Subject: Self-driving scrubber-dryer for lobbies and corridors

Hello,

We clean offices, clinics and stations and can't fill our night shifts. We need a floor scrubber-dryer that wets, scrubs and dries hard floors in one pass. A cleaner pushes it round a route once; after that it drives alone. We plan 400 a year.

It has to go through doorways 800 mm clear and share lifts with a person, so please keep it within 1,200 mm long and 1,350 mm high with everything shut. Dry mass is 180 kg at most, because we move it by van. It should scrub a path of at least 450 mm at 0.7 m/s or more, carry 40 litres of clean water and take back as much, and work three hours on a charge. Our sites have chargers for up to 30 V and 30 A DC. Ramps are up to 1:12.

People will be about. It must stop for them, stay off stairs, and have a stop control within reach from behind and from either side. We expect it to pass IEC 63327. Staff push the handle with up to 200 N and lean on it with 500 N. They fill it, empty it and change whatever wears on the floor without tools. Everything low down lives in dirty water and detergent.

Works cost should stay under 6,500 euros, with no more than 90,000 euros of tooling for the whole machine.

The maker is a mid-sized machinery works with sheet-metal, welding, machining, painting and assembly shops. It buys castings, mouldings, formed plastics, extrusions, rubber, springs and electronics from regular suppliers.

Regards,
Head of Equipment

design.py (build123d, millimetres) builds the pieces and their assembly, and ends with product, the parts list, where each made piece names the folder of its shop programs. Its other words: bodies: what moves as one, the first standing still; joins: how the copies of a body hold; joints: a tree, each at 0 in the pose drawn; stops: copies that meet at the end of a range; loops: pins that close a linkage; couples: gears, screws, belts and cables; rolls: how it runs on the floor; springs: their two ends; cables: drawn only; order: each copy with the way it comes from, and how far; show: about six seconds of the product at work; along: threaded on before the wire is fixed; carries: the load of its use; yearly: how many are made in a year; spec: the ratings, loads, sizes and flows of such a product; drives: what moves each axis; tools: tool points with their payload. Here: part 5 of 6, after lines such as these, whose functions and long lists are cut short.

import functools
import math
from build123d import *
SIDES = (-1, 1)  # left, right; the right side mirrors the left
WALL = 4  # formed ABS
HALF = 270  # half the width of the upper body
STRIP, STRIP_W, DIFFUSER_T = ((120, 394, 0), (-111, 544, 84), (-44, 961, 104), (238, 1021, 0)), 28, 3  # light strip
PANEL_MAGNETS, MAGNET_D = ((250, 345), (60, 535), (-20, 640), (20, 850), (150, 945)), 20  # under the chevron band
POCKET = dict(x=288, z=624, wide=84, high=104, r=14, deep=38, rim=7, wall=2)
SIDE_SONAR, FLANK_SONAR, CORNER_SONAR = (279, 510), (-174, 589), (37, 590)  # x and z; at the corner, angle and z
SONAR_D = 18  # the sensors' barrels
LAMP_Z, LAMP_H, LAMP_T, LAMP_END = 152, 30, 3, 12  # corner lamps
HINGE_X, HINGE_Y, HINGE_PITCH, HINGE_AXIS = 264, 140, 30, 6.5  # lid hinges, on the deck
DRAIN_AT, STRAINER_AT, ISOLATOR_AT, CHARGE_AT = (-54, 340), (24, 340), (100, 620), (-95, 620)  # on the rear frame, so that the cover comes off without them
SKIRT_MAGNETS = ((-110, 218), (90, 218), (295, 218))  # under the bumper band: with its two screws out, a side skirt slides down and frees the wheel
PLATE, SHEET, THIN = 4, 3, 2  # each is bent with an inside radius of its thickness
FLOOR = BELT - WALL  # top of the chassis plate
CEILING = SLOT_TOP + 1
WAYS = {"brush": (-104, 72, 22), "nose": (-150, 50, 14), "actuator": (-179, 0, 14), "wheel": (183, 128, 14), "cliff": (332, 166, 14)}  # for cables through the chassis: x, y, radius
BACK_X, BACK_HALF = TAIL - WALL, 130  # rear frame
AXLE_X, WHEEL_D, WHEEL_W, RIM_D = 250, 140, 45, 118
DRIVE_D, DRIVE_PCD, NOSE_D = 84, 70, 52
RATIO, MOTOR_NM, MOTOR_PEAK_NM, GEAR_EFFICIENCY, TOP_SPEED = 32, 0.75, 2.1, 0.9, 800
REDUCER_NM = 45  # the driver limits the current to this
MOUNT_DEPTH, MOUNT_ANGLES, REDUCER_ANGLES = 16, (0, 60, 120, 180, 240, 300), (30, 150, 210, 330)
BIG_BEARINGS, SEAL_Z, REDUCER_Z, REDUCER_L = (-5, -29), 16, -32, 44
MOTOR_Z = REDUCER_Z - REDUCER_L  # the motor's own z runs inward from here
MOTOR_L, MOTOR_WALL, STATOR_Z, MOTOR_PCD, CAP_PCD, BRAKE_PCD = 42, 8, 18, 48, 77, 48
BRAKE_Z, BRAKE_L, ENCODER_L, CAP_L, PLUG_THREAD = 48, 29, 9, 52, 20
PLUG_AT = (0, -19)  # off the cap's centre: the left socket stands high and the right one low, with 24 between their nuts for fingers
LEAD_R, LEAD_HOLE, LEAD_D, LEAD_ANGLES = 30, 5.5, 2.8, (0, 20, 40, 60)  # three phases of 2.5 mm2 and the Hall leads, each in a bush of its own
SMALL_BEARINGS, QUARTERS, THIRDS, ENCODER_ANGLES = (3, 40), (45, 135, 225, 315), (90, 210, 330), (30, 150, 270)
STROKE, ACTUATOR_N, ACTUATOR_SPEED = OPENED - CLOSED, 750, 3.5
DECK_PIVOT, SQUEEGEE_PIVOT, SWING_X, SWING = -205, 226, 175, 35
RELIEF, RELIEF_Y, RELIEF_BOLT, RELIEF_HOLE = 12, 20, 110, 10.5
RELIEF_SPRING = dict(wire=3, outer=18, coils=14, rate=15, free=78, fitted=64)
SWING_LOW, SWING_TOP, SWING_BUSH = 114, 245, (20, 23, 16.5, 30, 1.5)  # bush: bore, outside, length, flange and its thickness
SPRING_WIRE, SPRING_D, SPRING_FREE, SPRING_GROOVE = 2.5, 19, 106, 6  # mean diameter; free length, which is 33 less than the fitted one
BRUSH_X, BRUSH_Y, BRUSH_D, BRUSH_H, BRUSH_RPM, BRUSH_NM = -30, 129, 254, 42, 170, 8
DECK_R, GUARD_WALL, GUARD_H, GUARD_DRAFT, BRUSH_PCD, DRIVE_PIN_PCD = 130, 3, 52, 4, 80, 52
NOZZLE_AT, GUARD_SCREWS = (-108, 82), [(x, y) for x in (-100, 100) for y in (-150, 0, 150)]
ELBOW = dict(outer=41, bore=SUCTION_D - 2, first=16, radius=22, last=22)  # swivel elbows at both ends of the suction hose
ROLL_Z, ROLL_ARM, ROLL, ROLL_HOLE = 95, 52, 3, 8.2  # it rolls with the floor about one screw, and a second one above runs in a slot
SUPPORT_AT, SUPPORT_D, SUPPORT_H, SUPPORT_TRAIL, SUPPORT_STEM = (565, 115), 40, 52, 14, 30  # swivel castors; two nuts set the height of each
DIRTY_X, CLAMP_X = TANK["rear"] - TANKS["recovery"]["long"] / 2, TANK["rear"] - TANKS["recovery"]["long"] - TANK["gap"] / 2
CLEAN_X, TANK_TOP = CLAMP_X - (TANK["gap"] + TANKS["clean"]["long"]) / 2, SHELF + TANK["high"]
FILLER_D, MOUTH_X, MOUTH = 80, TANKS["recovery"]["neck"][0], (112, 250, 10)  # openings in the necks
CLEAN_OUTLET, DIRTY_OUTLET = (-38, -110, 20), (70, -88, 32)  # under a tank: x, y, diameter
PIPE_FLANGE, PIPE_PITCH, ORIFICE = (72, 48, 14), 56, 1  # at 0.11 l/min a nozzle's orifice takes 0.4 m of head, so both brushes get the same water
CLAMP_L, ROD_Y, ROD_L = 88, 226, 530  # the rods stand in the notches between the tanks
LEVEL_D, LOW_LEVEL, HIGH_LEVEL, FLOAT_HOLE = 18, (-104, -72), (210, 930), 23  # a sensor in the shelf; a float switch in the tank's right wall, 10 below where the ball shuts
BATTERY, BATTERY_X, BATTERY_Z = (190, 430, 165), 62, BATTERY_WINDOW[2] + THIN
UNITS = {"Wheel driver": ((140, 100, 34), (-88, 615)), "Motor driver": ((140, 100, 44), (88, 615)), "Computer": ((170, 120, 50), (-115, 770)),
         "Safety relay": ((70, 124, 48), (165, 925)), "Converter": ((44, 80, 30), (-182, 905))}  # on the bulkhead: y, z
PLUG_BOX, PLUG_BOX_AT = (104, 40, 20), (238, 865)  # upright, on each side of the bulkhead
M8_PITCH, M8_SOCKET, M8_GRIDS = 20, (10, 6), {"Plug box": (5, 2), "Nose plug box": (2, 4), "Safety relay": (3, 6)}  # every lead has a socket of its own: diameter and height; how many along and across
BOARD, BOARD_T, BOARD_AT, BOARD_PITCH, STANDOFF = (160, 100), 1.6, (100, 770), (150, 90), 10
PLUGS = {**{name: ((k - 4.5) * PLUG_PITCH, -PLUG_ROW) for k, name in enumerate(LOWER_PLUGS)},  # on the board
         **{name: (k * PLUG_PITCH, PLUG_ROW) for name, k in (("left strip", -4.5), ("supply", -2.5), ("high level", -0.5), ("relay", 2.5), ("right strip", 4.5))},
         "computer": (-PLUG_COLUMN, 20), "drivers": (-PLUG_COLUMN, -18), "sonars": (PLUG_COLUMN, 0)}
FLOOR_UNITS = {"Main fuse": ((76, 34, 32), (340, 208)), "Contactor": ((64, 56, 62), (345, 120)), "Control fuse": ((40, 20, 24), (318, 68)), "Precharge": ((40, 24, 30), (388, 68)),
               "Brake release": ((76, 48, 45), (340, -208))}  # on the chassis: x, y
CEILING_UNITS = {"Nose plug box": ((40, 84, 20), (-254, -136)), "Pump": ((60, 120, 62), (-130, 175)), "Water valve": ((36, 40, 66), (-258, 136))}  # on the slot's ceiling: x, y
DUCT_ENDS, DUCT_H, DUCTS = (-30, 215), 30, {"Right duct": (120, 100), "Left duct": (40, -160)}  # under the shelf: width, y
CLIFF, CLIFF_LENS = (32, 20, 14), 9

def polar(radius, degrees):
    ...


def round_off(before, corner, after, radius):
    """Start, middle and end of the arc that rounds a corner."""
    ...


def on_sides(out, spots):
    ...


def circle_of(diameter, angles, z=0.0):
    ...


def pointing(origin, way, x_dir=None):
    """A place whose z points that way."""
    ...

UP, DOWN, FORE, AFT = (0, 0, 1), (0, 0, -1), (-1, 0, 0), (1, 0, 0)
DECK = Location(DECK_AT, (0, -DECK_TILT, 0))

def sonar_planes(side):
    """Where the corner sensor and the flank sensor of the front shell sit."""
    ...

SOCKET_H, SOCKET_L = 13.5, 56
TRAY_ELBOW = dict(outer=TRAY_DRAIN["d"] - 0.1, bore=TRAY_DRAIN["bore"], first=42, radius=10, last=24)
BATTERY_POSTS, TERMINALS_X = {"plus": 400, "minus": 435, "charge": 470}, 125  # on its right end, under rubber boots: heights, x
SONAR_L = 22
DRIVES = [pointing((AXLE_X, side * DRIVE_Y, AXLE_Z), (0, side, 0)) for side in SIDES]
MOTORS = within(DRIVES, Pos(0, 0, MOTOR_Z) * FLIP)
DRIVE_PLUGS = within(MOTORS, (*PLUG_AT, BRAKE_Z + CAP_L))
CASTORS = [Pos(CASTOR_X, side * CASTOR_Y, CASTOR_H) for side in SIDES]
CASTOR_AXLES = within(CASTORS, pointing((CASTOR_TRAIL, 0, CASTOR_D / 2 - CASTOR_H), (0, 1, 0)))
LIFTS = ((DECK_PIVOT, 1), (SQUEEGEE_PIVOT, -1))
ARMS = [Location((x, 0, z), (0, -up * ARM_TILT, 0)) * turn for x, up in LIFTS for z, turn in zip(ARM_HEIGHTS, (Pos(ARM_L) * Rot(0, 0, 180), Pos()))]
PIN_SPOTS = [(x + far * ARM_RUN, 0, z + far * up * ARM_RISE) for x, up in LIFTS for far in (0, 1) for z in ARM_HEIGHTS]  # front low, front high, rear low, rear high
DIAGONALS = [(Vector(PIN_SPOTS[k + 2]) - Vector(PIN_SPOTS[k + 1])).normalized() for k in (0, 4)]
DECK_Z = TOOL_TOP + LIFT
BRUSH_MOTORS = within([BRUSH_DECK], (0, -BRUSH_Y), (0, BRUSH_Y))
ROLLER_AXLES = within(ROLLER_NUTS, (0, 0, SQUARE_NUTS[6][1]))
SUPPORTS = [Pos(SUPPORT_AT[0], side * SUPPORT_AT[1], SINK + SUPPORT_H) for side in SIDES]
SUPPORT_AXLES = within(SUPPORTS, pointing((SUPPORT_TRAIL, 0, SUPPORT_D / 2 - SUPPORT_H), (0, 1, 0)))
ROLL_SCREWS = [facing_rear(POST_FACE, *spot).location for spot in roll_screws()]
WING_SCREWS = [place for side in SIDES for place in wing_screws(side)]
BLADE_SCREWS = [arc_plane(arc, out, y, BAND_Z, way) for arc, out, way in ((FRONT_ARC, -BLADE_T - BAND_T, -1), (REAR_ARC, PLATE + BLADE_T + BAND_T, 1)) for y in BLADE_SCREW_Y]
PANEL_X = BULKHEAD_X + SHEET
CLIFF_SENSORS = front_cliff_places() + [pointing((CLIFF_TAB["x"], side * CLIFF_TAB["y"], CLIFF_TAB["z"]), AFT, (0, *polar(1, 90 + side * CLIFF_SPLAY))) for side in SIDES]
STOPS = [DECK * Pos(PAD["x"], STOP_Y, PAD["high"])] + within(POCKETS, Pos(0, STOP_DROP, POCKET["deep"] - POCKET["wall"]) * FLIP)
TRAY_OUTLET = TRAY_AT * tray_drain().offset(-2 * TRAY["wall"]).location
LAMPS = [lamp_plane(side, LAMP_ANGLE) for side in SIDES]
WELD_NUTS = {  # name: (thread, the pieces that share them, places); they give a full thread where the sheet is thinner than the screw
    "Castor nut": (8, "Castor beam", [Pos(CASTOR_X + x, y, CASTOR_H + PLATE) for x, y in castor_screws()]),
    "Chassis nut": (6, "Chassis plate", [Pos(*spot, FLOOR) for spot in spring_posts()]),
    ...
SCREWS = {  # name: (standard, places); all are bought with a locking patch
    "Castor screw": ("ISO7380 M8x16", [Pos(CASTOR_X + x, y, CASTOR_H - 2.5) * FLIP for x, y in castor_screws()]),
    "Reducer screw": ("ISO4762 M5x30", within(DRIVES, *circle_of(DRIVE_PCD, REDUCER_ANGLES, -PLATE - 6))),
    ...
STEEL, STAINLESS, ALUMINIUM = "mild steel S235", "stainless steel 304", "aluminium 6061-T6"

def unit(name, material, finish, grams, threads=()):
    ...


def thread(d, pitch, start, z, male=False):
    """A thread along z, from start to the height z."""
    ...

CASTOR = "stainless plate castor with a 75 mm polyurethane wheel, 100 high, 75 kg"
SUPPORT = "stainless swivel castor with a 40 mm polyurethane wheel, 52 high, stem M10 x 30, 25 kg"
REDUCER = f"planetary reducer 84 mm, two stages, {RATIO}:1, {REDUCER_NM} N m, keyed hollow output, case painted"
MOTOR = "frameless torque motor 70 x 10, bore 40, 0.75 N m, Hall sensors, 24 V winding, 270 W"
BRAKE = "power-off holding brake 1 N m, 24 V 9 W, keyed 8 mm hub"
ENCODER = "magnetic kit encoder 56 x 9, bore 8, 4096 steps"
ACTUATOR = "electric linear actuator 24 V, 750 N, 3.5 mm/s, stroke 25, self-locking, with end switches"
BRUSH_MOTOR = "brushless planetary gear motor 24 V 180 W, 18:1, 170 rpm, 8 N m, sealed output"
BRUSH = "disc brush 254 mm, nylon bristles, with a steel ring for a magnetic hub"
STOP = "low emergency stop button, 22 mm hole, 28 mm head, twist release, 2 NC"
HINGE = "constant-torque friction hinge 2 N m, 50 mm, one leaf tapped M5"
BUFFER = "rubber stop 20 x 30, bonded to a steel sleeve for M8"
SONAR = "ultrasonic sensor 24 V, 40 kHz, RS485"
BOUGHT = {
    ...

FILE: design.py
    **{name: {"bought": "ISO4035 M10", "material": STAINLESS, "finish": "stainless steel"} for name in ("Pitch nut", "Support nut")},
    "Tank nut": {"bought": "ISO7040 M6"}, "Tank rod": {"bought": f"ROD M6x{ROD_L}"}, "Swing nut": {"bought": "ISO4032 M12"},
    "Buffer nut": {"bought": "ISO7040 M8"}, "Blower nut": {"bought": "ISO7040 M5"}, "Blower stud": {"bought": "STUD M5x16"},
    **{name: {"bought": f"MAGNET {MAGNET_D}x{WALL}"} for name in ("Panel magnet", "Skirt magnet")}, "Brush magnet": {"bought": "MAGNET 12x5"},
    "Lug screw": unit("hexagon head tapping screw ISO 1479 ST4.2x16", "steel", "zinc steel", 2, [thread(4.2, -1.4, (0, 0, 0), -16, True)]),
    "Castor plate": unit(CASTOR, STAINLESS, "stainless steel", 153), "Castor fork": unit(CASTOR, STAINLESS, "stainless steel", 194), "Castor wheel": unit(CASTOR, "rubber", "black rubber", 87),
    "Support stem": unit(SUPPORT, STAINLESS, "stainless steel", 38, [thread(10, 1.5, (0, 0, 0), SUPPORT_STEM, True)]),
    "Support fork": unit(SUPPORT, STAINLESS, "stainless steel", 42), "Support wheel": unit(SUPPORT, "rubber", "#e89a35 rubber", 22),
    "Axle seal": unit("radial lip seal 20 x 35 x 7", "rubber NBR", "black rubber", 10),
    "Axle key": unit("parallel key DIN 6885 A 5 x 5 x 18", "steel C45", "steel", 3.3),
    "Motor key": unit("parallel key DIN 6885 A 2 x 2 x 8", "steel C45", "steel", 0.25),
    "Brush key": unit("parallel key DIN 6885 A 6 x 6 x 20", STAINLESS, "stainless steel", 5.3),
    "Drive pin": unit("grooved pin ISO 8740 8 x 20", STAINLESS, "stainless steel", 7.8),
    "Hub cap": unit("ribbed push-in cap for a 44 mm bore", "TPE", "white plastic", 7),
    "Blade screw": unit("knurled thumb screw DIN 464 M4x10", STAINLESS, "stainless steel", 8.5, [thread(4, 0.7, (0, 0, 0), -10, True)]),
    "Wing screw": unit("knurled thumb screw DIN 464 M5x12", STAINLESS, "stainless steel", 16, [thread(5, 0.8, (0, 0, 0), -12, True)]),
    "Pitch bolt": unit("eye bolt DIN 444 LB M10x50, threaded up to the eye", STAINLESS, "stainless steel", 45, [thread(10, 1.5, (0, 0, -14), -50, True)]),
    "Relief bolt": unit(f"eye bolt DIN 444 B M10x{RELIEF_BOLT}", STAINLESS, "stainless steel", 80, [thread(10, 1.5, (0, 0, 26 - RELIEF_BOLT), -RELIEF_BOLT, True)]),
    "Relief spring": unit("compression spring, wire {wire}, {outer} outside, {free} free, {coils} active coils, {rate} N/mm, ends closed and ground".format(**RELIEF_SPRING), "stainless spring steel 301", "stainless steel", 42),
    **{name: {"bought": standard, "material": STAINLESS, "finish": "stainless steel"} for name, standard in (("Relief washer", "ISO7089 M10"), ("Relief nut", "ISO7040 M10"))},
    "Spring post": unit("grooved post for an extension spring, 10 x 22, stud M6", STAINLESS, "stainless steel", 15, [thread(6, 1, (0, 0, 0), 11, True)]),
    "Centring spring": unit(f"extension spring, wire {SPRING_WIRE}, {SPRING_D + SPRING_WIRE} outside, {SPRING_FREE} free, 28 coils, 1.8 N/mm, 190 N at most", "stainless spring steel 301", "stainless steel", 68),
    "Hose elbow": unit("swivel elbow cuff for 35 mm suction hose", "rubber EPDM", "black rubber", 35),
    "Tray elbow": unit("elbow for 12 mm hose, solvent-bonded", "ABS", "dark grey plastic", 3),
    "Hose clip": unit("self-adhesive spring clip for 30 mm hose", "pa6", "dark grey plastic", 7),
    "Drain cap": unit("cap for 25 mm drain hose", "rubber EPDM", "black rubber", 20),
    "Vent": unit("snap-in louvred filter 116 x 116 for a 92 mm cut-out, IP54", "ABS", "dark grey plastic", 70),
    "Tail seal": unit("self-adhesive EPDM sponge seal 8 x 8", "foam", "black rubber", 10),
    **{name: unit(f"slotted wiring duct {wide} x {DUCT_H}, self-adhesive", "PVC", "grey plastic", wide + 35) for name, (wide, _) in DUCTS.items()},
    "Tank insert": unit("knurled heat-set insert M5 x 9, closed end, 7 mm hole", "brass", "brass", 1.7, [thread(5, 0.8, (0, 0, 0), -7)]),
    "Reducer case": unit(REDUCER, "steel", "black paint", 1160, [thread(5, 0.8, p, REDUCER_Z - 12) for p in circle_of(DRIVE_PCD, REDUCER_ANGLES, REDUCER_Z)] + [thread(4, 0.7, p, MOTOR_Z + 11) for p in circle_of(MOTOR_PCD, QUARTERS, MOTOR_Z)]),
    "Reducer output": unit(REDUCER, "steel", "steel", 150), "Reducer input": unit(REDUCER, "steel", "steel", 25),
    "Stator": unit(MOTOR, "laminated silicon steel", "copper", 195), "Rotor": unit(MOTOR, "steel ring with neodymium magnets", "nickel", 72),
    "Brake body": unit(BRAKE, "mild steel S235", "zinc steel", 305, [thread(3, 0.5, p, p[2] - 8) for p in circle_of(BRAKE_PCD, ENCODER_ANGLES, BRAKE_Z + BRAKE_L)]),
    "Brake disc": unit(BRAKE, "steel hub, aluminium disc with linings", "black", 25),
    "Encoder body": unit(ENCODER, "pa6", "black plastic", 25), "Encoder ring": unit(ENCODER, "steel", "steel", 12),
    "Drive plug": unit("angled hybrid motor connector M23, 3 x 30 A and 12 signal poles, keyed, IP67, with its plug", "zinc", "nickel", 140, [thread(PLUG_THREAD, 1.5, (0, 0, 0), -5, True)]),
    "Arm bush": unit("flanged plain bush 10 x 12 x 7, flange 18, plastic", "filled pa6 with solid lubricant", "dark grey plastic", 0.6),
    "Swing bush": unit("flanged plain bush 20 x 23 x 16.5, flange 30, plastic", "filled pa6 with solid lubricant", "dark grey plastic", 3),
    "Pin circlip": {**unit("stainless circlip for a 10 mm shaft", "stainless spring steel 301", "stainless steel", 0.5), "flexible": True},
    "End washer": unit("large washer ISO 7093 M8, 8.4 x 24 x 2", STAINLESS, "stainless steel", 6),
    "Actuator case": unit(ACTUATOR, "aluminium", "aluminium", 360), "Actuator rod": unit(ACTUATOR, STAINLESS, "stainless steel", 110),
    "Brush motor case": unit(BRUSH_MOTOR, "aluminium", "black paint", 3600, [thread(6, 1, p, 14) for p in circle_of(BRUSH_PCD, QUARTERS)]),
    "Brush motor shaft": unit(BRUSH_MOTOR, "stainless steel 420", "stainless steel", 170, [thread(8, 1.25, (0, 0, -32.5), -13)]),
    "Disc brush": unit(BRUSH, "PP", "#2444a8 plastic", 810), "Brush ring": unit(BRUSH, "stainless steel 430", "stainless steel", 42),
    "Water nozzle": unit(f"metering nozzle M10 x 1 with a {ORIFICE} mm orifice, for 8 mm hose", "brass", "brass", 16, [thread(10, 1, (0, 0, 0), -8, True)]),
    "Swing buffer": unit(BUFFER, "rubber", "black rubber", 5), "Buffer core": unit(BUFFER, STEEL, "zinc steel", 24),
    "Roller screw": unit("knurled thumb screw with a shoulder 8 x 20, M6", STAINLESS, "stainless steel", 35, [thread(6, 1, (0, 0, 0), -11, True)]),
    "Roll screw": unit("shoulder screw ISO 7379 8 x 6, M6", STAINLESS, "stainless steel", 10, [thread(6, 1, (0, 0, 0), -11, True)]),
    "Squeegee knob": unit("star knob 40, M8x16 stud, DIN 6336", "pa6, glass-filled", "#e89a35 plastic", 29, [thread(8, 1.25, (0, 0, 0), -16, True)]),
    "Cover knob": unit("star knob 25, M5x18 stud, DIN 6336", "pa6, glass-filled", "black plastic", 9, [thread(5, 0.8, (0, 0, 0), -18, True)]),
    "Clean outlet": unit("spin-weld tank fitting for 13 mm hose", "HDPE", "white plastic", 9),
    "Drain outlet": unit("spin-weld tank fitting for 25 mm hose", "HDPE", "white plastic", 14),
    "Filler cap": unit(f"vented push-in tank cap {FILLER_D} mm", "rubber EPDM", "#2f6fc0 rubber", 62),
    "Float valve": unit("ball float shut-off in a cage, 35 mm spigot", "PP", "light grey plastic", 140),
    "Pipe grommet": unit("tank wall seal for 35 mm pipe, 41 mm hole", "rubber EPDM", "black rubber", 10),
    "Small grommet": unit("open cable grommet for a 28 mm hole in 4 mm plate", "rubber EPDM", "black rubber", 2),
    "Large grommet": unit("open cable grommet for a 44 mm hole in 4 mm plate", "rubber EPDM", "black rubber", 3.5),
    "Edge trim": unit("U-section edge trim (grommet strip) for 4 mm plate, cut to length", "rubber EPDM", "black rubber", 7),
    "Lead bush": unit("insulating bush 4 x 5.5 x 8", "pa6", "white plastic", 0.1),
    "Handle sleeve": unit("flanged compression limiter for M6, 9 x 7, flange 13", STAINLESS, "stainless steel", 3),
    "Level sensor": unit("capacitive level sensor M18 x 1, 24 V, 15 mm range", "brass", "nickel", 40, [thread(LEVEL_D, 1, (0, 0, 0), 0.1 - SHEET, True)]),
    "Float switch": unit("side-entry float switch, stem 16, angled lead, 24 V, IP67", "PP", "white plastic", 26),
    "Switch seal": unit("tank wall seal for a 16 mm stem, 23 mm hole", "rubber EPDM", "black rubber", 4),
    "Blower": unit("brushless bypass vacuum blower 24 V 400 W, 12 kPa, with a 32 mm outlet", "aluminium", "zinc steel", 2300),
    "Strainer": unit("flanged suction strainer, 80 mesh, with a screw-off bowl and a three-way cock", "PP", "light grey plastic", 140),
    "Pump": unit("diaphragm pump 24 V 20 W, 1 l/min, IP65", "pa6", "black plastic", 520),
    "Water valve": unit("solenoid water valve 24 V 5 W, closed at rest, two outlets", "pa6", "#2f6fc0 plastic", 130),
    "Battery": unit("lithium iron phosphate battery 25.6 V 100 Ah, 100 A, with protection board, thermistor and fused charge port, IP65, posts under boots", "steel", "#2a4f8a paint", 23000),
    "Main fuse": unit("bolt-down fuse 80 A in a covered holder", "pa6", "#b02a22 plastic", 110),
    "Control fuse": unit("blade fuse 10 A in a covered holder", "pa6", "black plastic", 25),
    "Contactor": unit("sealed DC contactor 100 A, 24 V coil, with mirror contact", "pa6", "black plastic", 380),
    "Precharge": unit("precharge unit: 24 V 5 A relay with a 10 ohm 25 W resistor, potted", "aluminium", "black paint", 60),
    "Wheel driver": unit("two-channel brushless servo drive 24 V, 15 A rated, 45 A peak, CANopen, two-channel safe torque off and safe brake control, safe speed and direction signals, two brake outputs with a release input, IP65", "aluminium", "black paint", 520),
    "Motor driver": unit("three-channel brushless driver 24 V, 3 x 25 A, CANopen, two-channel safe torque off, IP65", "aluminium", "black paint", 680),
    "Computer": unit("fanless navigation computer 12 V 35 W, with inertial unit and radio, IP65", "aluminium", "dark grey paint", 1250),
    "Safety relay": unit("configurable two-channel safety controller 24 V, 18 keyed M8 sockets: a latching emergency stop with contactor monitoring, and a self-clearing protective stop, IP67", "pa6", "yellow plastic", 450),
    "Brake release": unit("brake release unit 24 V 1 A with a 0.8 Ah buffer battery, its charger and protection board, IP65", "ABS", "grey plastic", 290),
    "Plug box": unit("distribution box with 10 keyed M8 sockets, IP67", "pa6", "yellow plastic", 120),
    "Nose plug box": unit("distribution box with 8 keyed M8 sockets, IP67", "pa6", "yellow plastic", 100),
    "Converter": unit("DC converter 24 V to 12 V 8 A, with 24 V outlets, IP65", "aluminium", "aluminium", 190),
    "Board standoff": unit("standoff M3 x 10, male and female", "brass", "brass", 1.7, [thread(3, 0.5, (0, 0, 0), -5, True), thread(3, 0.5, (0, 0, STANDOFF), 3)]),
    "Lidar": unit("safety laser scanner 24 V 6 W, 270 degrees, protective field to 3 m with two safety outputs, ranges to 25 m over Ethernet, IP65", "PC", "black plastic", 600),
    "Depth camera": unit("stereo depth camera, USB 3, 5 V 3 W", "aluminium", "dark grey paint", 130),
    "Cliff sensor": unit("infrared time-of-flight cliff sensor 24 V, 2 m, IP67, M8 plug", "ABS", "black plastic", 20),
    "Corner sonar": unit(SONAR + ", round face", "ABS", "#23252c plastic", 18),
    "Flank sonar": unit(SONAR + ", pale oval face", "ABS", "#8d909c plastic", 20),
    "Side sonar": unit(SONAR + ", dark oval face", "ABS", "#3a3d49 plastic", 20),
    "Rear sonar": unit("ultrasonic sensor M18 x 1, 24 V, 60 degree cone, switching window 150 to 500 mm, IP67", "brass", "nickel", 45, [thread(SONAR_D, 1, (0, 0, 0), -PLATE - WALL - 1, True)]),
    "Corner lamp": unit("LED lamp 18 mm, 24 V 1 W, cyan", "PC", "#30d8e0 plastic", 8),
    "Light strip": unit("LED tape 24 V 9 W, white, zigzag, self-adhesive", "polyimide", "white plastic", 25),
    "Safety edge": unit("pressure-sensitive foam safety bumper 24 x 45, two channels, self-adhesive, made to shape", "foam", "black rubber", 330),
    "Stop body": unit(STOP, "pa6", "chrome", 11, [thread(22, 1.5, (0, 0, -0.5), -13, True)]), "Stop head": unit(STOP, "pa6", "#8e2a2a plastic", 7),
    "Stop nut": unit(STOP, "pa6", "grey plastic", 4, [thread(22, 1.5, (0, 0, 0), -6)]), "Stop contacts": unit(STOP, "pa6", "grey plastic", 28),
    "Reset button": unit("push button 16 mm, 24 V, 1 NO", "pa6", "black plastic", 10, [thread(16, 1, (0, 0, 0), -14, True)]),
    "Release button": unit("push button 16 mm, 24 V, 1 NO and 1 NC, held to run", "pa6", "#2f6fc0 plastic", 10, [thread(16, 1, (0, 0, 0), -14, True)]),
    "Reset nut": unit("panel nut M16 x 1", "brass", "nickel", 3, [thread(16, 1, (0, 0, 0), 3)]),
    "Touchscreen": unit("bar touchscreen 6.2 inch, 5 V 3 W, USB", "glass", "#0c0d10 plastic", 150),
    "Drain cock": unit("flanged angle ball cock for 25 mm hose", "PP", "dark grey plastic", 90),
    "Isolator": unit("battery isolator switch 100 A", "pa6", "#b02a22 plastic", 120),
    "Charge socket": unit("charge socket 30 V 30 A, keyed, with flap and an interlock contact that the plug opens", "pa6", "black plastic", 70),
    "Hinge fixed leaf": unit(HINGE, "zinc die-cast", "black powder coated", 71),
    "Hinge moving leaf": unit(HINGE, "zinc die-cast", "black powder coated", 49, [thread(5, 0.8, (-HINGE_PITCH / 2, side * HINGE_PITCH / 2, 0), 6) for side in SIDES]),
}


def nth(name, *numbers):
    return [f"{name}-{n}" for n in numbers]


def group_of(name, k, size):
    """The copies of a piece that belong to the k-th of several like units, counted from 0."""
    return nth(name, *range(k * size + 1, (k + 1) * size + 1))


def every(name):
    return group_of(name, 0, len(SCREWS[name][1]))


def nuts_on(holder):
    """The nuts that are welded to a piece, each with its place."""
    shares = [(name, holders.split(", "), places) for name, (_, holders, places) in WELD_NUTS.items()]
    return [(f"{name}-{k + 1}", place) for name, holders, places in shares for k, place in enumerate(places) if holders[k * len(holders) // len(places)] == holder]


def each(names, k=0):
    return [f"{name}-{k + 1}" for name in names.split(", ")]


def way_of(place, sign=1):
    place = place if isinstance(place, Plane) else Plane(place)
    return [round(sign * v, 6) for v in place.z_dir]


def put(copies, way=None, travel=40):
    copies = [copies] if isinstance(copies, str) else copies
    return {"put": copies, **({"from": list(way), "travel": travel} if way else {})}


def moved(copies, *path):
    return {"put": [copies] if isinstance(copies, str) else copies, "path": [list(leg) for leg in path]}


def driven(name, numbers=None):
    """Screws go straight in along their own axes; those that point the same way, in one step."""
    standard, places = SCREWS[name]
    ways = {}
    for n in numbers or range(1, len(places) + 1):
        ways.setdefault(tuple(way_of(places[n - 1])), []).append(f"{name}-{n}")
    return [put(copies, way, int(standard.split("x")[1]) + 3) for way, copies in ways.items()]


def with_nuts(holder):
    ways = {}
    for nut, place in nuts_on(holder):
        ways.setdefault(tuple(way_of(place)), []).append(nut)
    return [put(f"{holder}-1"), *[put(nuts, way, 10) for way, nuts in ways.items()]]


def share(k, size):
    return range(k * size + 1, (k + 1) * size + 1)


def group(name, *steps):
    return {"group": name, "steps": list(steps)}


def hinge(name, on, moves, place, axis=None, **more):
    spot = place.position if isinstance(place, Location) else place
    return {"name": name, "type": "hinge", "on": on, "moves": moves, "at": list(spot), "axis": list(axis or way_of(place)), **more}


Y = (0, 1, 0)
NAMES = ("left", "right")
TOOLS = (("deck", "frame", "frame"), ("squeegee", "swing bracket", "relief pin"))  # and the bodies that carry its lower and upper front pin
LOWERED = round(STROKE - 0.05, 1)
bodies, joints, joins, loops, couples, drives = {"frame": ["Chassis plate-1"]}, [], [], [], [], []

for k, name in enumerate(NAMES):
    bodies[f"{name} wheel"] = each("Wheel axle, Wheel, Tyre, Nut washer, Shaft nut, Hub cap, Reducer output", k) + group_of("Axle key", k, 2) + group_of("Axle bearing inner ring", k, 2)
    bodies[f"{name} rotor"] = each("Motor shaft, Rotor, Reducer input, Brake disc, Encoder ring", k) + group_of("Motor key", k, 2) + group_of("Motor bearing inner ring", k, 2)
    bodies[f"{name} castor"], bodies[f"{name} castor wheel"] = each("Castor fork", k), each("Castor wheel", k)
    joints += [hinge(f"{name} wheel", "frame", f"{name} wheel", DRIVES[k], Y), hinge(f"{name} rotor", "frame", f"{name} rotor", MOTORS[k], Y),
               hinge(f"{name} castor", "frame", f"{name} castor", CASTORS[k]), hinge(f"{name} castor wheel", f"{name} castor", f"{name} castor wheel", CASTOR_AXLES[k])]
    couples.append({"follows": f"{name} rotor", "drive": f"{name} wheel", "ratio": RATIO, "between": each("Reducer input, Reducer output", k), "unit": True})
    drives.append({"joint": f"{name} wheel", "by": each("Stator, Rotor", k), "rated": round(MOTOR_NM * RATIO * GEAR_EFFICIENCY, 1), "peak": min(REDUCER_NM, MOTOR_PEAK_NM * RATIO * GEAR_EFFICIENCY), "speed": round(math.degrees(2 * TOP_SPEED / WHEEL_D)), "brake": True})
    joins += [[*each(pair, k), how] for pair, how in (("Tyre, Wheel", "glue"), ("Hub cap, Wheel", "press"), ("Axle seal, Hub housing", "press"), ("Stator, Motor housing", "glue"), ("Rotor, Motor shaft", "glue"), ("Encoder ring, Motor shaft", "glue"))]
    joins.append([*each("Shaft nut, Wheel axle", k), "glue"])  # thread-locking compound
    joins += [[bush, f"Motor end plate-{k + 1}", "glue"] for bush in group_of("Lead bush", k, len(LEAD_ANGLES))]
    joins += [[bearing, f"{shaft}-{k + 1}", "press"] for kind, shaft in (("Axle", "Wheel axle"), ("Motor", "Motor shaft")) for bearing in group_of(f"{kind} bearing inner ring", k, 2)]

for k, (tool, base, upper) in enumerate(TOOLS):
    front_low, front_high, rear_low, rear_high = PIN_SPOTS[4 * k:4 * k + 4]
    for j, arm in enumerate(("lower", "upper")):
        bodies[f"{tool} {arm} arm"] = nth("Lift arm", 2 * k + j + 1) + group_of("Arm bush", 2 * k + j, 4)
        joins += [[bush, f"Lift arm-{2 * k + j + 1}", "press"] for bush in group_of("Arm bush", 2 * k + j, 4)]
    bodies[f"{tool} actuator"], bodies[f"{tool} rod"] = each("Actuator case", k), each("Actuator rod", k)
    for j, body in enumerate((base, upper, tool, tool)):
        bodies.setdefault(body, []).extend(each("Arm pin, Pin circlip", 4 * k + j))
    bodies[tool] += group_of("Pin spacer", k + 1, 2)
    joints += [hinge(f"{tool} lower arm", base, f"{tool} lower arm", front_low, Y), hinge(f"{tool} upper arm", upper, f"{tool} upper arm", front_high, Y),
               hinge(f"{tool} level", f"{tool} lower arm", tool, rear_low, Y), hinge(f"{tool} actuator", upper, f"{tool} actuator", front_high, Y),
               {"name": f"{tool} lift", "type": "slide", "on": f"{tool} actuator", "moves": f"{tool} rod", "at": list(rear_low), "axis": list(DIAGONALS[k]), "range": sorted([0, LIFTS[k][1] * LOWERED]),
                **({"after": {"squeegee relief": 0}} if k else {})}]
    loops += [{"between": [f"{tool} upper arm", tool], "at": list(rear_high), "axis": list(Y)}, {"between": [f"{tool} rod", tool], "at": list(rear_low), "axis": list(Y)}]
    drives.append({"joint": f"{tool} lift", "by": each("Actuator case, Actuator rod", k), "rated": ACTUATOR_N, "peak": ACTUATOR_N, "speed": ACTUATOR_SPEED, "brake": True})

bodies["deck"] += each("Deck plate, Tool post, Splash guard") + nth("Brush motor case", 1, 2) + nth("Water nozzle", 1, 2) + every("Brush motor screw") + every("Guard screw")
for k, name in enumerate(NAMES):
    bodies[f"{name} brush"] = each("Brush motor shaft, Brush key, Brush hub, End washer, End screw, Disc brush, Brush ring", k) + group_of("Drive pin", k, 3) + group_of("Brush magnet", k, 3)
    joints.append(hinge(f"{name} brush", "deck", f"{name} brush", BRUSH_MOTORS[k]))
    drives.append({"joint": f"{name} brush", "by": each("Brush motor case, Brush motor shaft", k), "rated": BRUSH_NM, "peak": 2 * BRUSH_NM, "speed": 6 * BRUSH_RPM})
    joins += [[pin, f"Brush hub-{k + 1}", "press"] for pin in group_of("Drive pin", k, 3)]
    joins += [join for magnet in group_of("Brush magnet", k, 3) for join in ([magnet, f"Brush hub-{k + 1}", "glue"], [f"Brush ring-{k + 1}", magnet, "magnet"])]

bodies["swing bracket"] += ["Swing bracket-1", "Spring bar-1", *nth("Swing bush", 1, 2), *nth("Relief spring", 1, 2)]
bodies["relief pin"] += [copy for name in ("Short spacer", "Relief bolt", "Relief washer", "Relief nut") for copy in nth(name, 1, 2)]
bodies["squeegee"] += each("Carrier post, Wear plate, Pitch bolt") + [copy for name in ("Pitch nut", "Roll screw", "Post nut") for copy in nth(name, 1, 2)]
bodies["squeegee bar"] = each("Squeegee carrier, Squeegee top, Squeegee front wall, Squeegee rear wall, Suction spout, Hose elbow, Front blade, Rear blade, Front band, Rear band, Left wing, Right wing")
bodies["squeegee bar"] += [copy for name in ("End baffle", "Mop pad", "Squeegee knob", "Roller screw", "Support stem") for copy in nth(name, 1, 2)]
bodies["squeegee bar"] += group_of("Support nut", 0, 4) + group_of("Blade screw", 0, len(BLADE_SCREWS)) + group_of("Wing screw", 0, len(WING_SCREWS)) + [nut for nut, _ in nuts_on("Squeegee top")]
joints[:0] = [hinge("squeegee swing", "frame", "swing bracket", (SWING_X, 0, SWING_TOP), UP, range=[-SWING, SWING]),
              {"name": "squeegee relief", "type": "slide", "on": "swing bracket", "moves": "relief pin", "at": list(PIN_SPOTS[5]), "axis": list(AFT), "range": [0, RELIEF], "after": {"squeegee lift": -LOWERED}}]
joints.append(hinge("squeegee roll", "squeegee", "squeegee bar", ROLL_SCREWS[0], range=[-ROLL, ROLL], after={"squeegee lift": -LOWERED, "squeegee relief": 0}, holds_by="load"))
for k, name in enumerate(NAMES):
    for body, piece, on, place in (("guide roller", "Roller", "squeegee bar", ROLLER_AXLES), ("support castor", "Support fork", "squeegee bar", SUPPORTS), ("support wheel", "Support wheel", f"{name} support castor", SUPPORT_AXLES)):
        bodies[f"{name} {body}"] = each(piece, k)
        joints.append(hinge(f"{name} {body}", on, f"{name} {body}", place[k]))
bodies["lid"] = ["Lid-1", *nth("Hinge moving leaf", 1, 2), *every("Lid screw")]
joints.append(hinge("lid", "frame", "lid", DECK * Pos(HINGE_X, 0, WALL + HINGE_AXIS), Y, range=[0, 90], holds_by=each("Hinge fixed leaf, Hinge moving leaf")))

# MIG fillet welds on the frame and TIG on the stainless pieces; the nuts are projection-welded, and the tank fittings spin-welded.
joins += [[*each(pair), "weld"] for pair in (
    "Swing doubler, Chassis plate", "Nose plate, Castor beam", "Pipe flange, Suction pipe", "Castor beam, Chassis plate", "Deck hanger, Chassis plate", "Deck hanger, Castor beam", "Slot liner, Chassis plate", "Slot ceiling, Slot liner", "Bulkhead, Tank shelf",
    *[f"{side} side frame, {other}" for side in ("Left", "Right") for other in ("Chassis plate", "Slot ceiling", "Battery tray", "Tank shelf", "Bulkhead", f"{side} top rail")],
    "Tool post, Deck plate", "Spring bar, Swing bracket", "Squeegee front wall, Squeegee top", "Squeegee rear wall, Squeegee top", "Suction spout, Squeegee top",
    "Clean outlet, Clean tank", "Drain outlet, Recovery tank")]
joins += [[copy, f"{holder}-1", "weld"] for name, holder in (("Wheel bracket", "Chassis plate"), ("Cliff tab", "Chassis plate"), ("Shelf rib", "Tank shelf"), ("End baffle", "Squeegee top")) for copy in nth(name, 1, 2)]
joins += [[nut, f"{holder}-1", "weld"] for holder in ("Chassis plate", "Castor beam", "Left side frame", "Right side frame", "Battery tray", "Tank shelf", "Bulkhead", "Rear frame", "Carrier post", "Squeegee top") for nut, _ in nuts_on(holder)]
joins.append([*each("Swing nut, Swing pin"), "glue"])  # thread-locking compound
joins += [[*pair, "press"] for pair in (("Hose elbow-1", "Suction spout-1"), ("Hose elbow-2", "Suction pipe-1"), ("Suction pipe-1", "Pipe grommet-4"), ("Pipe grommet-4", "Rear frame-1"), ("Float switch-1", "Switch seal-1"), ("Switch seal-1", "Recovery tank-1"))]
joins += [[copy, f"{holder}-1", how] for name, holder, how in (("Vent", "Rear cover", "snap"), ("Hose clip", "Rear cover", "glue"), ("Hinge plate", "Top surround", "glue")) for copy in nth(name, 1, 2)]
joins += [[*each(pair), "glue"] for pair in ("Spill tray, Top surround", "Tray elbow, Spill tray", "Tail seal, Top surround", "Filler gasket, Spill tray", "Mouth gasket, Spill tray", "Tank gasket, Tank cover", "Left duct, Tank shelf", "Right duct, Tank shelf")]
joins += [[*each(pair), "press"] for pair in ("Filler cap, Clean tank", "Suction pipe, Pipe grommet")] + [["Float valve-1", seal, "press"] for seal in nth("Pipe grommet", 2, 3)] + [["Pipe grommet-3", "Blower-1", "press"]]
joins += [[copy, holder, "press"] for name, count, holder in (("Swing bush", 2, "Swing bracket-1"), ("Tank insert", 4, "Recovery tank-1"), ("Pipe grommet", 2, "Recovery tank-1"), ("Small grommet", 8, "Chassis plate-1"), ("Large grommet", 3, "Chassis plate-1"), ("Edge trim", 1, "Chassis plate-1"), ("Blower stud", 4, "Bulkhead-1")) for copy in group_of(name, 0, count)]
joins += [[*each(pair), "glue"] for pair in ("Upper window, Front shell", "Lower window, Front shell", "Safety edge, Front skirt", "Rear hood, Rear header", "Touchscreen, Rear pad")]
joins += [[copy, "Front shell-1", "glue"] for copy in group_of("Shell lug", 0, 6) + group_of("Sensor strip", 0, 5)] + [["Debris basket-1", "Recovery tank-1", "rests"]]
for k, side in enumerate(("Left", "Right")):
    joins += [[f"{name}-{k + 1}", f"{holder}-1", "glue"] for name, holder in (
        ("Corner sonar", "Front shell"), ("Flank sonar", "Front shell"), ("Side sonar", f"{side} side panel"), ("Side pocket", f"{side} side panel"), ("Light strip", f"{side} side panel"),
        ("Light diffuser", f"{side} chevron band"), ("Corner lamp", "Front skirt"), ("Mop pad", f"{side} wing"))]
    joins += [[f"{side} lamp lens-1", "Front skirt-1", "glue"], [f"{side} chevron band-1", f"{side} side panel-1", "glue"]]
    for name, spots, cover, steel in (("Panel magnet", PANEL_MAGNETS, f"{side} side panel-1", f"{side} side frame-1"), ("Skirt magnet", SKIRT_MAGNETS, f"{side} side skirt-1", "Chassis plate-1")):
        joins += [join for magnet in group_of(name, k, len(spots)) for join in ([magnet, cover, "glue"], [magnet, steel, "magnet"])]


# ---------------------------------------------------------------- order of assembly
def wheel_drive_steps(k):
    """The flanges of housing, reducer, motor and cap go together with flange sealant. The cone's key goes in after the lip seal has passed."""
    out, inward, name = way_of(DRIVES[k]), way_of(MOTORS[k]), NAMES[k]
    bearing = lambda kind, j: nth(f"{kind} bearing inner ring", 2 * k + j) + nth(f"{kind} bearing outer ring", 2 * k + j)
    return [
        group(f"{name} axle", put(each("Wheel axle", k)), put(bearing("Axle", 1), out, 60), put(bearing("Axle", 2), inward), put(nth("Axle key", 2 * k + 1), AFT, 10)),
        group(f"{name} motor shaft", put(each("Motor shaft", k)), put(each("Rotor", k), inward, 75), put(bearing("Motor", 1), out), put(bearing("Motor", 2), inward, 50), put(group_of("Motor key", k, 2), AFT, 10)),
        group(f"{name} drive", put(each("Hub housing", k)), put(f"@{name} axle", inward, 90), put(each("Axle seal", k), out, 45), put(nth("Axle key", 2 * k + 2), AFT, 10),
              put(each("Reducer case, Reducer output, Reducer input", k), inward), *driven("Reducer screw", share(k, 4)),
              put(each("Motor housing", k), inward), *driven("Motor screw", share(k, 4)), put(each("Stator", k), inward), put(f"@{name} motor shaft", inward, 70),
              put(each("Motor end plate", k), inward, 50), put(group_of("Lead bush", k, len(LEAD_ANGLES)), inward, 12), put(each("Brake body, Brake disc", k), inward, 45), *driven("Brake screw", share(k, 3)),
              put(each("Encoder body, Encoder ring", k), inward, 15), *driven("Encoder screw", share(k, 3)),
              put(each("Motor cap", k), inward, 50), *driven("Motor cap screw", share(k, 4)), put(each("Drive plug", k), inward, 15)),
        put(f"@{name} drive", DOWN, 100), *driven("Drive screw", share(k, 4)),
        group(f"{name} tyred wheel", put(each("Wheel", k)), put(each("Tyre", k), out, 50)),
        put(f"@{name} tyred wheel", out, 50), put(each("Nut washer", k), out, 15), put(each("Shaft nut", k), out, 12), put(each("Hub cap", k), out, 15),
        put(each("Castor plate, Castor fork, Castor wheel", k), DOWN), *driven("Castor screw", share(k, 4)),
    ]


def arm_group(n):
    return group(f"arm {n}", put(f"Lift arm-{n}"), *[put(f"Arm bush-{4 * n - 3 + j}", way_of(ARMS[n - 1] * pointing((0, 0, 0), (0, SIDES[j % 2], 0))), 10) for j in range(4)])


def pinned(*numbers):
    return [put(nth("Arm pin", *numbers), (0, -1, 0), 90), put(nth("Pin circlip", *numbers), Y, 10)]


def arms_on_post(k):
    """Both arms and the actuator are pinned to a tool's post."""
    return [put(f"@arm {2 * k + 1}", FORE), put(each("Actuator case, Actuator rod", k), list(-DIAGONALS[k]), 60), put(group_of("Pin spacer", k + 1, 2), UP, 120),
            put(f"@arm {2 * k + 2}", UP, 60), *pinned(4 * k + 3, 4 * k + 4)]


def stop_button(k):
    out, inward = way_of(STOPS[k]), way_of(STOPS[k], -1)
    return [put(each("Stop body, Stop head", k), out, 20), put(each("Stop nut", k), inward, 15), put(each("Stop contacts", k), inward, 15)]


DECK_UP, DECK_DOWN = way_of(DECK), way_of(DECK, -1)
order = [
    *with_nuts("Chassis plate"), put("Swing doubler-1", UP), put([*nth("Wheel bracket", 1, 2), *nth("Cliff tab", 1, 2), "Deck hanger-1"], DOWN),
    group("nose frame", *with_nuts("Castor beam"), put("Nose plate-1", FORE, 160)), put("@nose frame", DOWN, 80), put("Slot liner-1", UP), put("Slot ceiling-1", UP),
    *[group(f"{name} wall", *with_nuts(f"{name.title()} side frame")) for name in NAMES], put(["@left wall", "@right wall"], UP),
    group("battery shelf", *with_nuts("Battery tray")), moved("@battery shelf", (0, 0, 2), (0, 560, 0)),
    group("ribbed shelf", *with_nuts("Tank shelf"), put(nth("Shelf rib", 1, 2), DOWN)), put("@ribbed shelf", UP, 620),
    group("rear wall", *with_nuts("Bulkhead"), put(group_of("Blower stud", 0, 4), FORE, 20)), put("@rear wall", AFT, 80), put(each("Left top rail, Right top rail"), UP),
    # The welded frame is powder-coated here, before any plastic goes in.
    moved(each("Left duct, Right duct"), (0, 0, -40), (-460, 0, 0)), put(group_of("Small grommet", 0, 8) + nth("Large grommet", 1, 2, 3) + ["Edge trim-1"], UP, 12), put("Level sensor-1", DOWN, 300),
    *[arm_group(n) for n in (1, 2, 3, 4)],
    *[group(f"{name} brush hub", put(each("Brush hub", k)), put(group_of("Drive pin", k, 3) + group_of("Brush magnet", k, 3), DOWN, 25)) for k, name in enumerate(NAMES)],
    group("brush deck", put("Deck plate-1"), put("Tool post-1", UP), *arms_on_post(0), put(nth("Water nozzle", 1, 2), UP, 15),
          put(nth("Brush motor case", 1, 2) + nth("Brush motor shaft", 1, 2), UP), *driven("Brush motor screw"), put("Splash guard-1", DOWN), *driven("Guard screw"),
          put(nth("Brush key", 1, 2), AFT, 10), put(["@left brush hub", "@right brush hub"], DOWN), put(nth("End washer", 1, 2), DOWN, 15), *driven("End screw", (1, 2))),
    put("@brush deck", AFT, 30), *[moved(each("Pin spacer", k), (0, 0, 36), (25, 0, 0), (0, side * 300, 0)) for k, side in enumerate(SIDES)],
    moved(nth("Arm pin", 1, 2), (0, -90, 0), (12, 0, 0), (0, -250, 0)), put(nth("Pin circlip", 1, 2), Y, 10),
    put("Swing pin-1", DOWN), put("Swing nut-1", UP, 25), *[put(each("Swing buffer, Buffer core", k), DOWN, 15) for k in (0, 1)], *driven("Buffer screw"), put(nth("Buffer nut", 1, 2), UP, 15), put(nth("Spring post", 1, 2), DOWN, 15),
    group("bushed bracket", put("Swing bracket-1"), put("Spring bar-1", AFT), put("Swing bush-1", UP, 20), put("Swing bush-2", DOWN, 20)),
    group("pitch screw", put("Pitch bolt-1"), put("Pitch nut-1", AFT, 35)),
    group("squeegee lift", *with_nuts("Carrier post"), put("@pitch screw", FORE), put("Pitch nut-2", AFT, 25), put("Wear plate-1", AFT, 10), put("Squeegee carrier-1", AFT, 20), put(nth("Roll screw", 1, 2), AFT, 20),
          *arms_on_post(1), put(nth("Short spacer", 1, 2), UP), put(nth("Relief bolt", 1, 2), UP), put("@bushed bracket", FORE, 130), *pinned(5, 6),
          put(nth("Relief spring", 1, 2), FORE, 90), put(nth("Relief washer", 1, 2), FORE, 25), put(nth("Relief nut", 1, 2), FORE, 20)),
    put("@squeegee lift", DOWN, 150), put("End washer-3", DOWN, 15), *driven("End screw", (3,)), put(nth("Centring spring", 1, 2), DOWN, 20),
    *wheel_drive_steps(0), *wheel_drive_steps(1),
    put(nth("Cliff sensor", 3, 4), AFT, 15), *driven("Cliff sensor screw", share(1, 4)),
    group("nose skirt", put("Front skirt-1"), *[put(each("Corner lamp", k), way_of(LAMPS[k], -1), 15) for k in (0, 1)], *[put(f"{side} lamp lens-1", way_of(LAMPS[k]), 20) for k, side in enumerate(("Left", "Right"))]),
    *[group(f"{name} skirt", put(f"{name.title()} side skirt-1"), put(group_of("Skirt magnet", k, len(SKIRT_MAGNETS)), (0, SIDES[k], 0), 15)) for k, name in enumerate(NAMES)],
    put("@nose skirt", FORE, 220), put("@left skirt", (0, -1, 0)), put("@right skirt", Y), *driven("Skirt screw"), *driven("Skirt stay screw"), put("Safety edge-1", FORE, 240),
    *driven("Edge screw"),
    moved(each("Lidar, Nose plug box, Pump, Water valve"), (0, 0, 60), (-300, 0, 0)), *driven("Ceiling unit screw"),
    put("Battery-1", Y, 500), *driven("Battery screw"),
    put([f"{name}-1" for name in FLOOR_UNITS], UP, 80), *driven("Floor unit screw"),
    group("clean tank", put("Clean tank-1"), put("Clean outlet-1", DOWN, 15)),
    group("recovery tank", put("Recovery tank-1"), put("Drain outlet-1", DOWN, 15), put(group_of("Tank insert", 0, 4), UP, 10), put(nth("Pipe grommet", 1, 2), AFT, 15)),
    moved("@recovery tank", (0, 0, 28), (-560, 0, 0)), moved("@clean tank", (0, 0, 28), (-300, 0, 0)), put("Switch seal-1", Y, 20), put("Float switch-1", Y, 140),
    moved("Tank clamp-1", (0, 0, 48), (-300, 0, 0)), put(nth("Tank rod", 1, 2), UP, 600), put(nth("Tank nut", 1, 2), UP, 20),
    moved("Float valve-1", (-80, 0, 0), (0, 0, 280)), put("Debris basket-1", UP, 170),
    group("sealed blower", put("Blower-1"), put("Pipe grommet-3", FORE, 15)), put("@sealed blower", AFT), put(group_of("Blower nut", 0, 4), AFT, 15),
    put(each("Wheel driver, Motor driver, Computer, Safety relay, Converter") + nth("Plug box", 1, 2) + group_of("Board standoff", 0, 4), AFT), *driven("Bulkhead unit screw"),
    put("Controller board-1", AFT), *driven("Board screw"), put("Board cover-1", AFT, 80), *driven("Board cover screw"),
    group("flanged pipe", put("Suction pipe-1"), put("Pipe flange-1", FORE, 60)), put("@flanged pipe", AFT, 80), *driven("Pipe screw"),
    group("tail frame", *with_nuts("Rear frame")), moved("@tail frame", (0, 0, 2), (220, 0, 0)), *driven("Rear frame screw"), put("Pipe grommet-4", AFT), put(nth("Rear sonar", 1, 2), FORE, 15),
    put("Left bumper band-1", (0, -1, 0), 300), put("Right bumper band-1", Y, 300), *driven("Bumper screw"),
    put(each("Drain cock, Strainer, Isolator, Charge socket"), AFT, 60), *driven("Port screw"),
    group("cliff sensors", put("Cliff bracket-1"), put(nth("Cliff sensor", 1, 2), way_of(CLIFF_SENSORS[0]), 15), *driven("Cliff sensor screw", share(0, 4))),
    group("nose shell", put("Front shell-1"), put(group_of("Shell lug", 0, 6) + group_of("Sensor strip", 0, 5), AFT, 60), put(each("Upper window, Lower window"), FORE, 15),
          put(nth("Depth camera", 1, 2), AFT, 60), put("@cliff sensors", AFT, 60), *driven("Camera screw"), *driven("Cliff bracket screw"),
          *[put(each(name, k), way_of(plane), 30) for k, side in enumerate(SIDES) for name, plane in zip(("Corner sonar", "Flank sonar"), sonar_planes(side))]),
    group("console", put("Rear pad-1"), put("Touchscreen-1", DECK_UP, 25), put(each("Reset button, Release button"), DECK_UP, 30), put(nth("Reset nut", 1, 2), DECK_DOWN, 30), *stop_button(0)),
    group("hinged lid", put("Lid-1"), put(nth("Hinge fixed leaf", 1, 2) + nth("Hinge moving leaf", 1, 2), DECK_UP, 15), *driven("Lid screw")),
    group("drained tray", put("Spill tray-1"), put("Tray elbow-1", way_of(TRAY_OUTLET), 10), put(each("Filler gasket, Mouth gasket"), UP, 110)),

    group("crown", put("Top surround-1"), put(nth("Hinge plate", 1, 2), DECK_DOWN, 100), put("@drained tray", DECK_DOWN, 100), put("Tail seal-1", UP, 90)),
    group("sealed cover", put("Tank cover-1"), put("Tank gasket-1", DOWN, 10)),
    put("@crown", UP, 160), *driven("Surround screw"), put("Filler cap-1", UP, 100), put("@sealed cover", UP, 150), put(group_of("Cover knob", 0, 4), UP, 30),
    put("@console", DECK_UP), put("@hinged lid", DECK_UP), *driven("Hinge screw"),
    group("hood", put("Rear header-1"), put("Rear hood-1", AFT, 210)), put("@hood", AFT, 210), *driven("Rear cover screw", (1, 2)), put(nth("Handle post", 1, 2), AFT, 15),
    put("Handle-1", AFT, 280),
    *[put(group_of("Handle sleeve", k, 4), (0, side, 0), 35) for k, side in enumerate(SIDES)], put(nth("Handle sleeve", 9, 10), AFT, 35), *driven("Handle screw"), *driven("Bow screw"),
    put("@nose shell", FORE, 300), put(group_of("Lug screw", 0, 6), AFT, 20),
]
for k, (side, name) in enumerate(zip(SIDES, ("Left", "Right"))):
    out = (0, side, 0)
    order += [group(f"{NAMES[k]} pocket", put(each("Side pocket", k)), *stop_button(k + 1)),
              group(f"{NAMES[k]} panel", put(f"{name} side panel-1"), put(f"@{NAMES[k]} pocket", out, 100), put(each("Side sonar", k), out, 30),
                    put(group_of("Panel magnet", k, len(PANEL_MAGNETS)) + each("Light strip", k), out, 15), put(f"{name} chevron band-1", out, 50), put(each("Light diffuser", k), out, 15)),
              put(f"@{NAMES[k]} panel", out, 150), *driven("Chevron screw", (k + 1,))]
order += [
    group("rear door", put("Rear cover-1"), put(nth("Vent", 1, 2) + nth("Hose clip", 1, 2), AFT, 20)), put("@rear door", AFT, 100), *driven("Rear cover screw", range(3, 11)), put("Hose elbow-2", AFT), put("Drain cap-1", UP, 30),
    *[put(each("Disc brush, Brush ring", k), DOWN) for k in (0, 1)],
    *[group(f"{name} mop", put(f"{name.title()} wing-1"), put(each("Mop pad", k), DOWN, 15)) for k, name in enumerate(NAMES)],
    group("squeegee bar", *with_nuts("Squeegee top"), put("Suction spout-1", UP, 70), put(each("Squeegee front wall, Squeegee rear wall"), DOWN, 60), put(nth("End baffle", 1, 2), DOWN, 60),
          put(each("Front blade, Rear blade"), DOWN, 60), put(each("Front band, Rear band"), DOWN, 60), *[put(each("Blade screw", k), way_of(place), 15) for k, place in enumerate(BLADE_SCREWS)],
          put(["@left mop", "@right mop"], AFT, 60), put(group_of("Wing screw", 0, len(WING_SCREWS)), UP, 15), put(nth("Roller", 1, 2), UP), put(nth("Roller screw", 1, 2), UP),
          *[step for k, name in enumerate(NAMES) for step in (group(f"{name} support", put(each("Support stem, Support fork, Support wheel", k)), put(each("Support nut", k), UP, 30)), put(f"@{name} support", DOWN, 30))],
          put(nth("Support nut", 3, 4), UP, 20)),
    put("@squeegee bar", AFT, 80), put(nth("Squeegee knob", 1, 2), UP, 25), put("Hose elbow-1", UP, 20),
]


# ---------------------------------------------------------------- cables and hoses
RED, DARK, GREY, YELLOW, CLEAR = "red plastic", "black rubber", "grey plastic", "yellow plastic", "#cfdde6 plastic"
CABLE_BEND = 3.5  # radius, in diameters
LANE, RISER_X, UNDER_DRIVERS, TERMINAL_X = 505, 345, 565, 294
NEAR_ROW, FAR_ROW, DRIP_Z = 322, 330, 690  # the board's leads turn down inside its cover, and those that rise again do so from a drip loop
CELLAR, POSTS_Y = 292, BATTERY[1] / 2 + 11  # hoses and brush cables pass under the battery tray
BESIDE_BOARD = 208  # the safety controller's leads go down here, so that nothing hangs behind the board's cover
INTERLOCK_Y = CHARGE_AT[0] + 10  # the interlock contact's lead leaves the charge socket beside the charging lead


def cable(d, finish, *route):
    """A cable through corners, which are rounded. A body's name starts a run on that body; between two runs it hangs free."""
    runs = [] if isinstance(route[0], str) else [["frame"]]
    for item in route:
        runs.append([item]) if isinstance(item, str) else runs[-1].append(Vector(item))
    through = []
    for body, *points in runs:
        ways = [(b - a).normalized() for a, b in zip(points, points[1:])]
        marks = [(points[0], ways[0])]
        for before, corner, after, a, b in zip(points, points[1:], points[2:], ways, ways[1:]):
            marks += zip(round_off(before, corner, after, CABLE_BEND * d), (a, (a + b).normalized(), b))
        through += [[body, [round(v, 2) for v in point], [round(v, 4) for v in way]] for point, way in marks + [(points[-1], ways[-1])]]
    return {"d": d, "finish": finish, "through": through}


def plug(name, x):
    """From a plug of the controller board, straight back to x."""
    y, z = (a + b for a, b in zip(BOARD_AT, PLUGS[name]))
    return [(PANEL_X + STANDOFF + BOARD_T, y, z), (x, y, z)]


def harness(name, x):
    """From a plug of the lower row, down behind the drivers and forward through the right duct to x."""
    y = plug(name, x)[0][1]
    return [*plug(name, NEAR_ROW), (NEAR_ROW, y, LANE), (x, y, LANE)]


def dropped(name, z, x=FAR_ROW):
    """From a plug, down out of the board's cover to z."""
    return [*plug(name, x), (x, plug(name, x)[0][1], z)]


def m8_socket(name, column, row):
    """From the middle of a unit's face to a socket."""
    return [M8_PITCH * (k - (count - 1) / 2) for k, count in zip((column, row), M8_GRIDS[name])]


def port_of(side, outer, row, x):
    """From a socket of a side's plug box, in its outer (1) or inner (0) column, straight back to x."""
    dz, dy = m8_socket("Plug box", row, outer)
    return [(to, side * (PLUG_BOX_AT[0] + dy), PLUG_BOX_AT[1] + dz) for to in (PANEL_X + PLUG_BOX[2] + M8_SOCKET[1], x)]


def relay_port(column, row, x):
    """From a socket of the safety controller, straight back to x."""
    (_, _, high), middle = UNITS["Safety relay"]
    return [(to, *(a + b for a, b in zip(middle, m8_socket("Safety relay", column, row)))) for to in (PANEL_X + high + M8_SOCKET[1], x)]


def from_relay(k, z):
    """The k-th lead that goes down from the safety controller, to z."""
    x = 341 + 8 * k
    start = relay_port(2 - k % 3, k // 3, x)
    return [*start, (x, BESIDE_BOARD, start[0][2] - 20), (x, BESIDE_BOARD, z)]


def nose_port(column, row):
    """A socket on top of the nose's plug box, after the point above it."""
    (_, _, high), middle = CEILING_UNITS["Nose plug box"]
    return [(*(a + b for a, b in zip(middle, m8_socket("Nose plug box", column, row))), z) for z in (378, CEILING + SHEET + high + M8_SOCKET[1])]


def to_computer(y, x):
    return [(x, y, LANE), (RISER_X, y, LANE), (RISER_X, y, 720), (PANEL_X + UNITS["Computer"][0][2], y, 720)]


def local(place, *points):
    return [((place.location if isinstance(place, Plane) else place) * Pos(*point)).position for point in points]


def sonar_lead(plane, rise, run=19):
    return [point + Vector(0, 0, rise) for point in local(plane, (0, 0, -SONAR_L), (0, 0, -SONAR_L - run))]


def drive_leads(k):
    """Inside the motor cap: three phases, Hall sensors, brake and encoder, each to the socket."""
    top, encoder = BRAKE_Z + CAP_L - 6, BRAKE_Z + BRAKE_L + ENCODER_L
    leads = [(LEAD_D, DARK, LEAD_R + 0.2, a, STATOR_Z + 19) for a in LEAD_ANGLES] + [(2, GREY, 22, 120, encoder), (2.4, RED, 29.2, 180, BRAKE_Z + 14)]
    ends = [Vector(*PLUG_AT, top) + Vector(polar(PLUG_THREAD / 2, 15 + 25 * j)) for j in range(len(leads))]
    return [cable(d, finish, *local(MOTORS[k], (*polar(r, a), z), (*polar(r, a), top), tuple(end))) for (d, finish, r, a, z), end in zip(leads, ends)]


def side_cables(k):
    side, name = SIDES[k], NAMES[k]
    wheel, brush, nose, cliff = ((x, side * y) for x, y, _ in (WAYS[way] for way in ("wheel", "brush", "nose", "cliff")))
    socket, driver = local(DRIVE_PLUGS[k], (-SOCKET_L, 0, SOCKET_H))[0], (-128, -34)[k]
    lead, gland = (brush[0] + 8, brush[1] - side * 10), Vector(brush[0] + 8 - BRUSH_X, brush[1] - side * (10 + BRUSH_Y)).normalized() * 54 + Vector(BRUSH_X, side * BRUSH_Y, DECK_Z + 35)
    to_driver = ([(176, lead[1], 440), (TERMINAL_X, 26, 440), (TERMINAL_X, 26, UNDER_DRIVERS)], [(176, lead[1], 475), (TERMINAL_X, 138, 475), (TERMINAL_X, 138, UNDER_DRIVERS)])[k]
    lamp, (back, behind) = (nose[0] + 6, nose[1] + side * 5), local(LAMPS[k], (0, 0, -SONAR_L), (0, 0, -SONAR_L - 15))
    nozzle = (NOZZLE_AT[0], side * NOZZLE_AT[1])
    to_loop = ([(-266, 116, 330), (-266, 66, 330), (-225, 66, 410), (-225, -20, 410), (-190, -82, 380)], [(-250, 116, 330), (-250, 68, 330), (-205, 72, 385)])[k]
    sensor = local(CLIFF_SENSORS[k + 2], (CLIFF[0] / 2, 0, CLIFF_LENS), (CLIFF[0] / 2 + 20, 0, CLIFF_LENS))
    stop, strip = (POCKET["x"], side * 197, POCKET["z"] + 5), Vector(STRIP[-1][0], side * HALF, STRIP[-1][1])
    return [
        cable(12, DARK, socket, (148, socket.Y, socket.Z), (148, wheel[1], socket.Z), (*wheel, 195), (*wheel, (400, 335)[k]), (TERMINAL_X, driver, (440, 385)[k]), (TERMINAL_X, driver, UNDER_DRIVERS)),
        *drive_leads(k),
        cable(7, DARK, "deck", gland, (*lead, gland.Z), (*lead, 385), (-70, lead[1], 385), "frame", (-45, lead[1], 350), (-45, lead[1], CELLAR), (176, lead[1], CELLAR), *to_driver),
        cable(12, CLEAR, *to_loop, "deck", (*nozzle, 385), (*nozzle, DECK_Z + 26)),
        cable(3.5, GREY, *dropped(f"{name} cliff", (485, 450)[k], NEAR_ROW), (*cliff, (460, 400)[k]), (*cliff, 244), *sensor[::-1]),
        cable(4, GREY, *harness(f"{name} lamp", (-52, -64)[k]), (*lamp, 455), (*lamp, 215), (-185, side * 220, 215), behind + Vector(0, 0, 215 - LAMP_Z), behind, back),
        # The side panel's leads, each with an M8 plug; the box is reached through the rear frame.
        cable(5, YELLOW, stop, (stop[0], stop[1], 660), (300, side * 248, 700), (315, side * 248, 770), *port_of(side, 1, 0, 315)[::-1]),
        cable(4, GREY, *local(SIDE_SONARS[k], (0, 0, -SONAR_L), (0, 0, -SONAR_L - 18)), (340, side * 230, 530), (340, side * 248, 750), *port_of(side, 1, 1, 330)[::-1]),
        cable(4, GREY, strip, (strip.X, side * 238, strip.Z), (324, side * 238, strip.Z - 20), (324, side * 248, 930), *port_of(side, 1, 3, 324)[::-1]),
        cable(3.5, GREY, *local(CLIFF_SENSORS[k], (CLIFF[0] / 2, 0, CLIFF_LENS), (CLIFF[0] / 2 + 32, 0, CLIFF_LENS)), (-236, side * 16, 800), (-258 + 8 * k, -70 + 10 * k, 600), (-268 + 16 * k, -120, 440), *nose_port(k, 2)),
    ]


CORNERS, FLANKS = zip(*[sonar_planes(side) for side in SIDES])
SIDE_SONARS = on_sides(HALF, [SIDE_SONAR])
OUTLET, DRAIN = (CLEAN_X + CLEAN_OUTLET[0], CLEAN_OUTLET[1]), (DIRTY_X + DIRTY_OUTLET[0], DIRTY_OUTLET[1])
PUMP, VALVE = (CEILING_UNITS[name][1] for name in ("Pump", "Water valve"))
FUSE = FLOOR_UNITS["Main fuse"][1]
CONVERTER_FACE, BACK_IN = PANEL_X + UNITS["Converter"][0][2], BACK_X - 42
RELEASE_TOP, CONTACTOR_TOP, FUSE_TOP, PRECHARGE_TOP = (FLOOR + FLOOR_UNITS[name][0][2] for name in ("Brake release", "Contactor", "Control fuse", "Precharge"))
POST = {name: (TERMINALS_X + 12, POSTS_Y, z) for name, z in BATTERY_POSTS.items()}
ELBOW_OUT = [(ELBOW["radius"] + ELBOW["last"] + run, 0, ELBOW["first"] + ELBOW["radius"]) for run in (0, 250, 148)]
SPILL = local(TRAY_OUTLET, *[(TRAY_ELBOW["radius"] + TRAY_ELBOW["last"] + run, 0, TRAY_ELBOW["first"] + TRAY_ELBOW["radius"]) for run in (0, 60)])
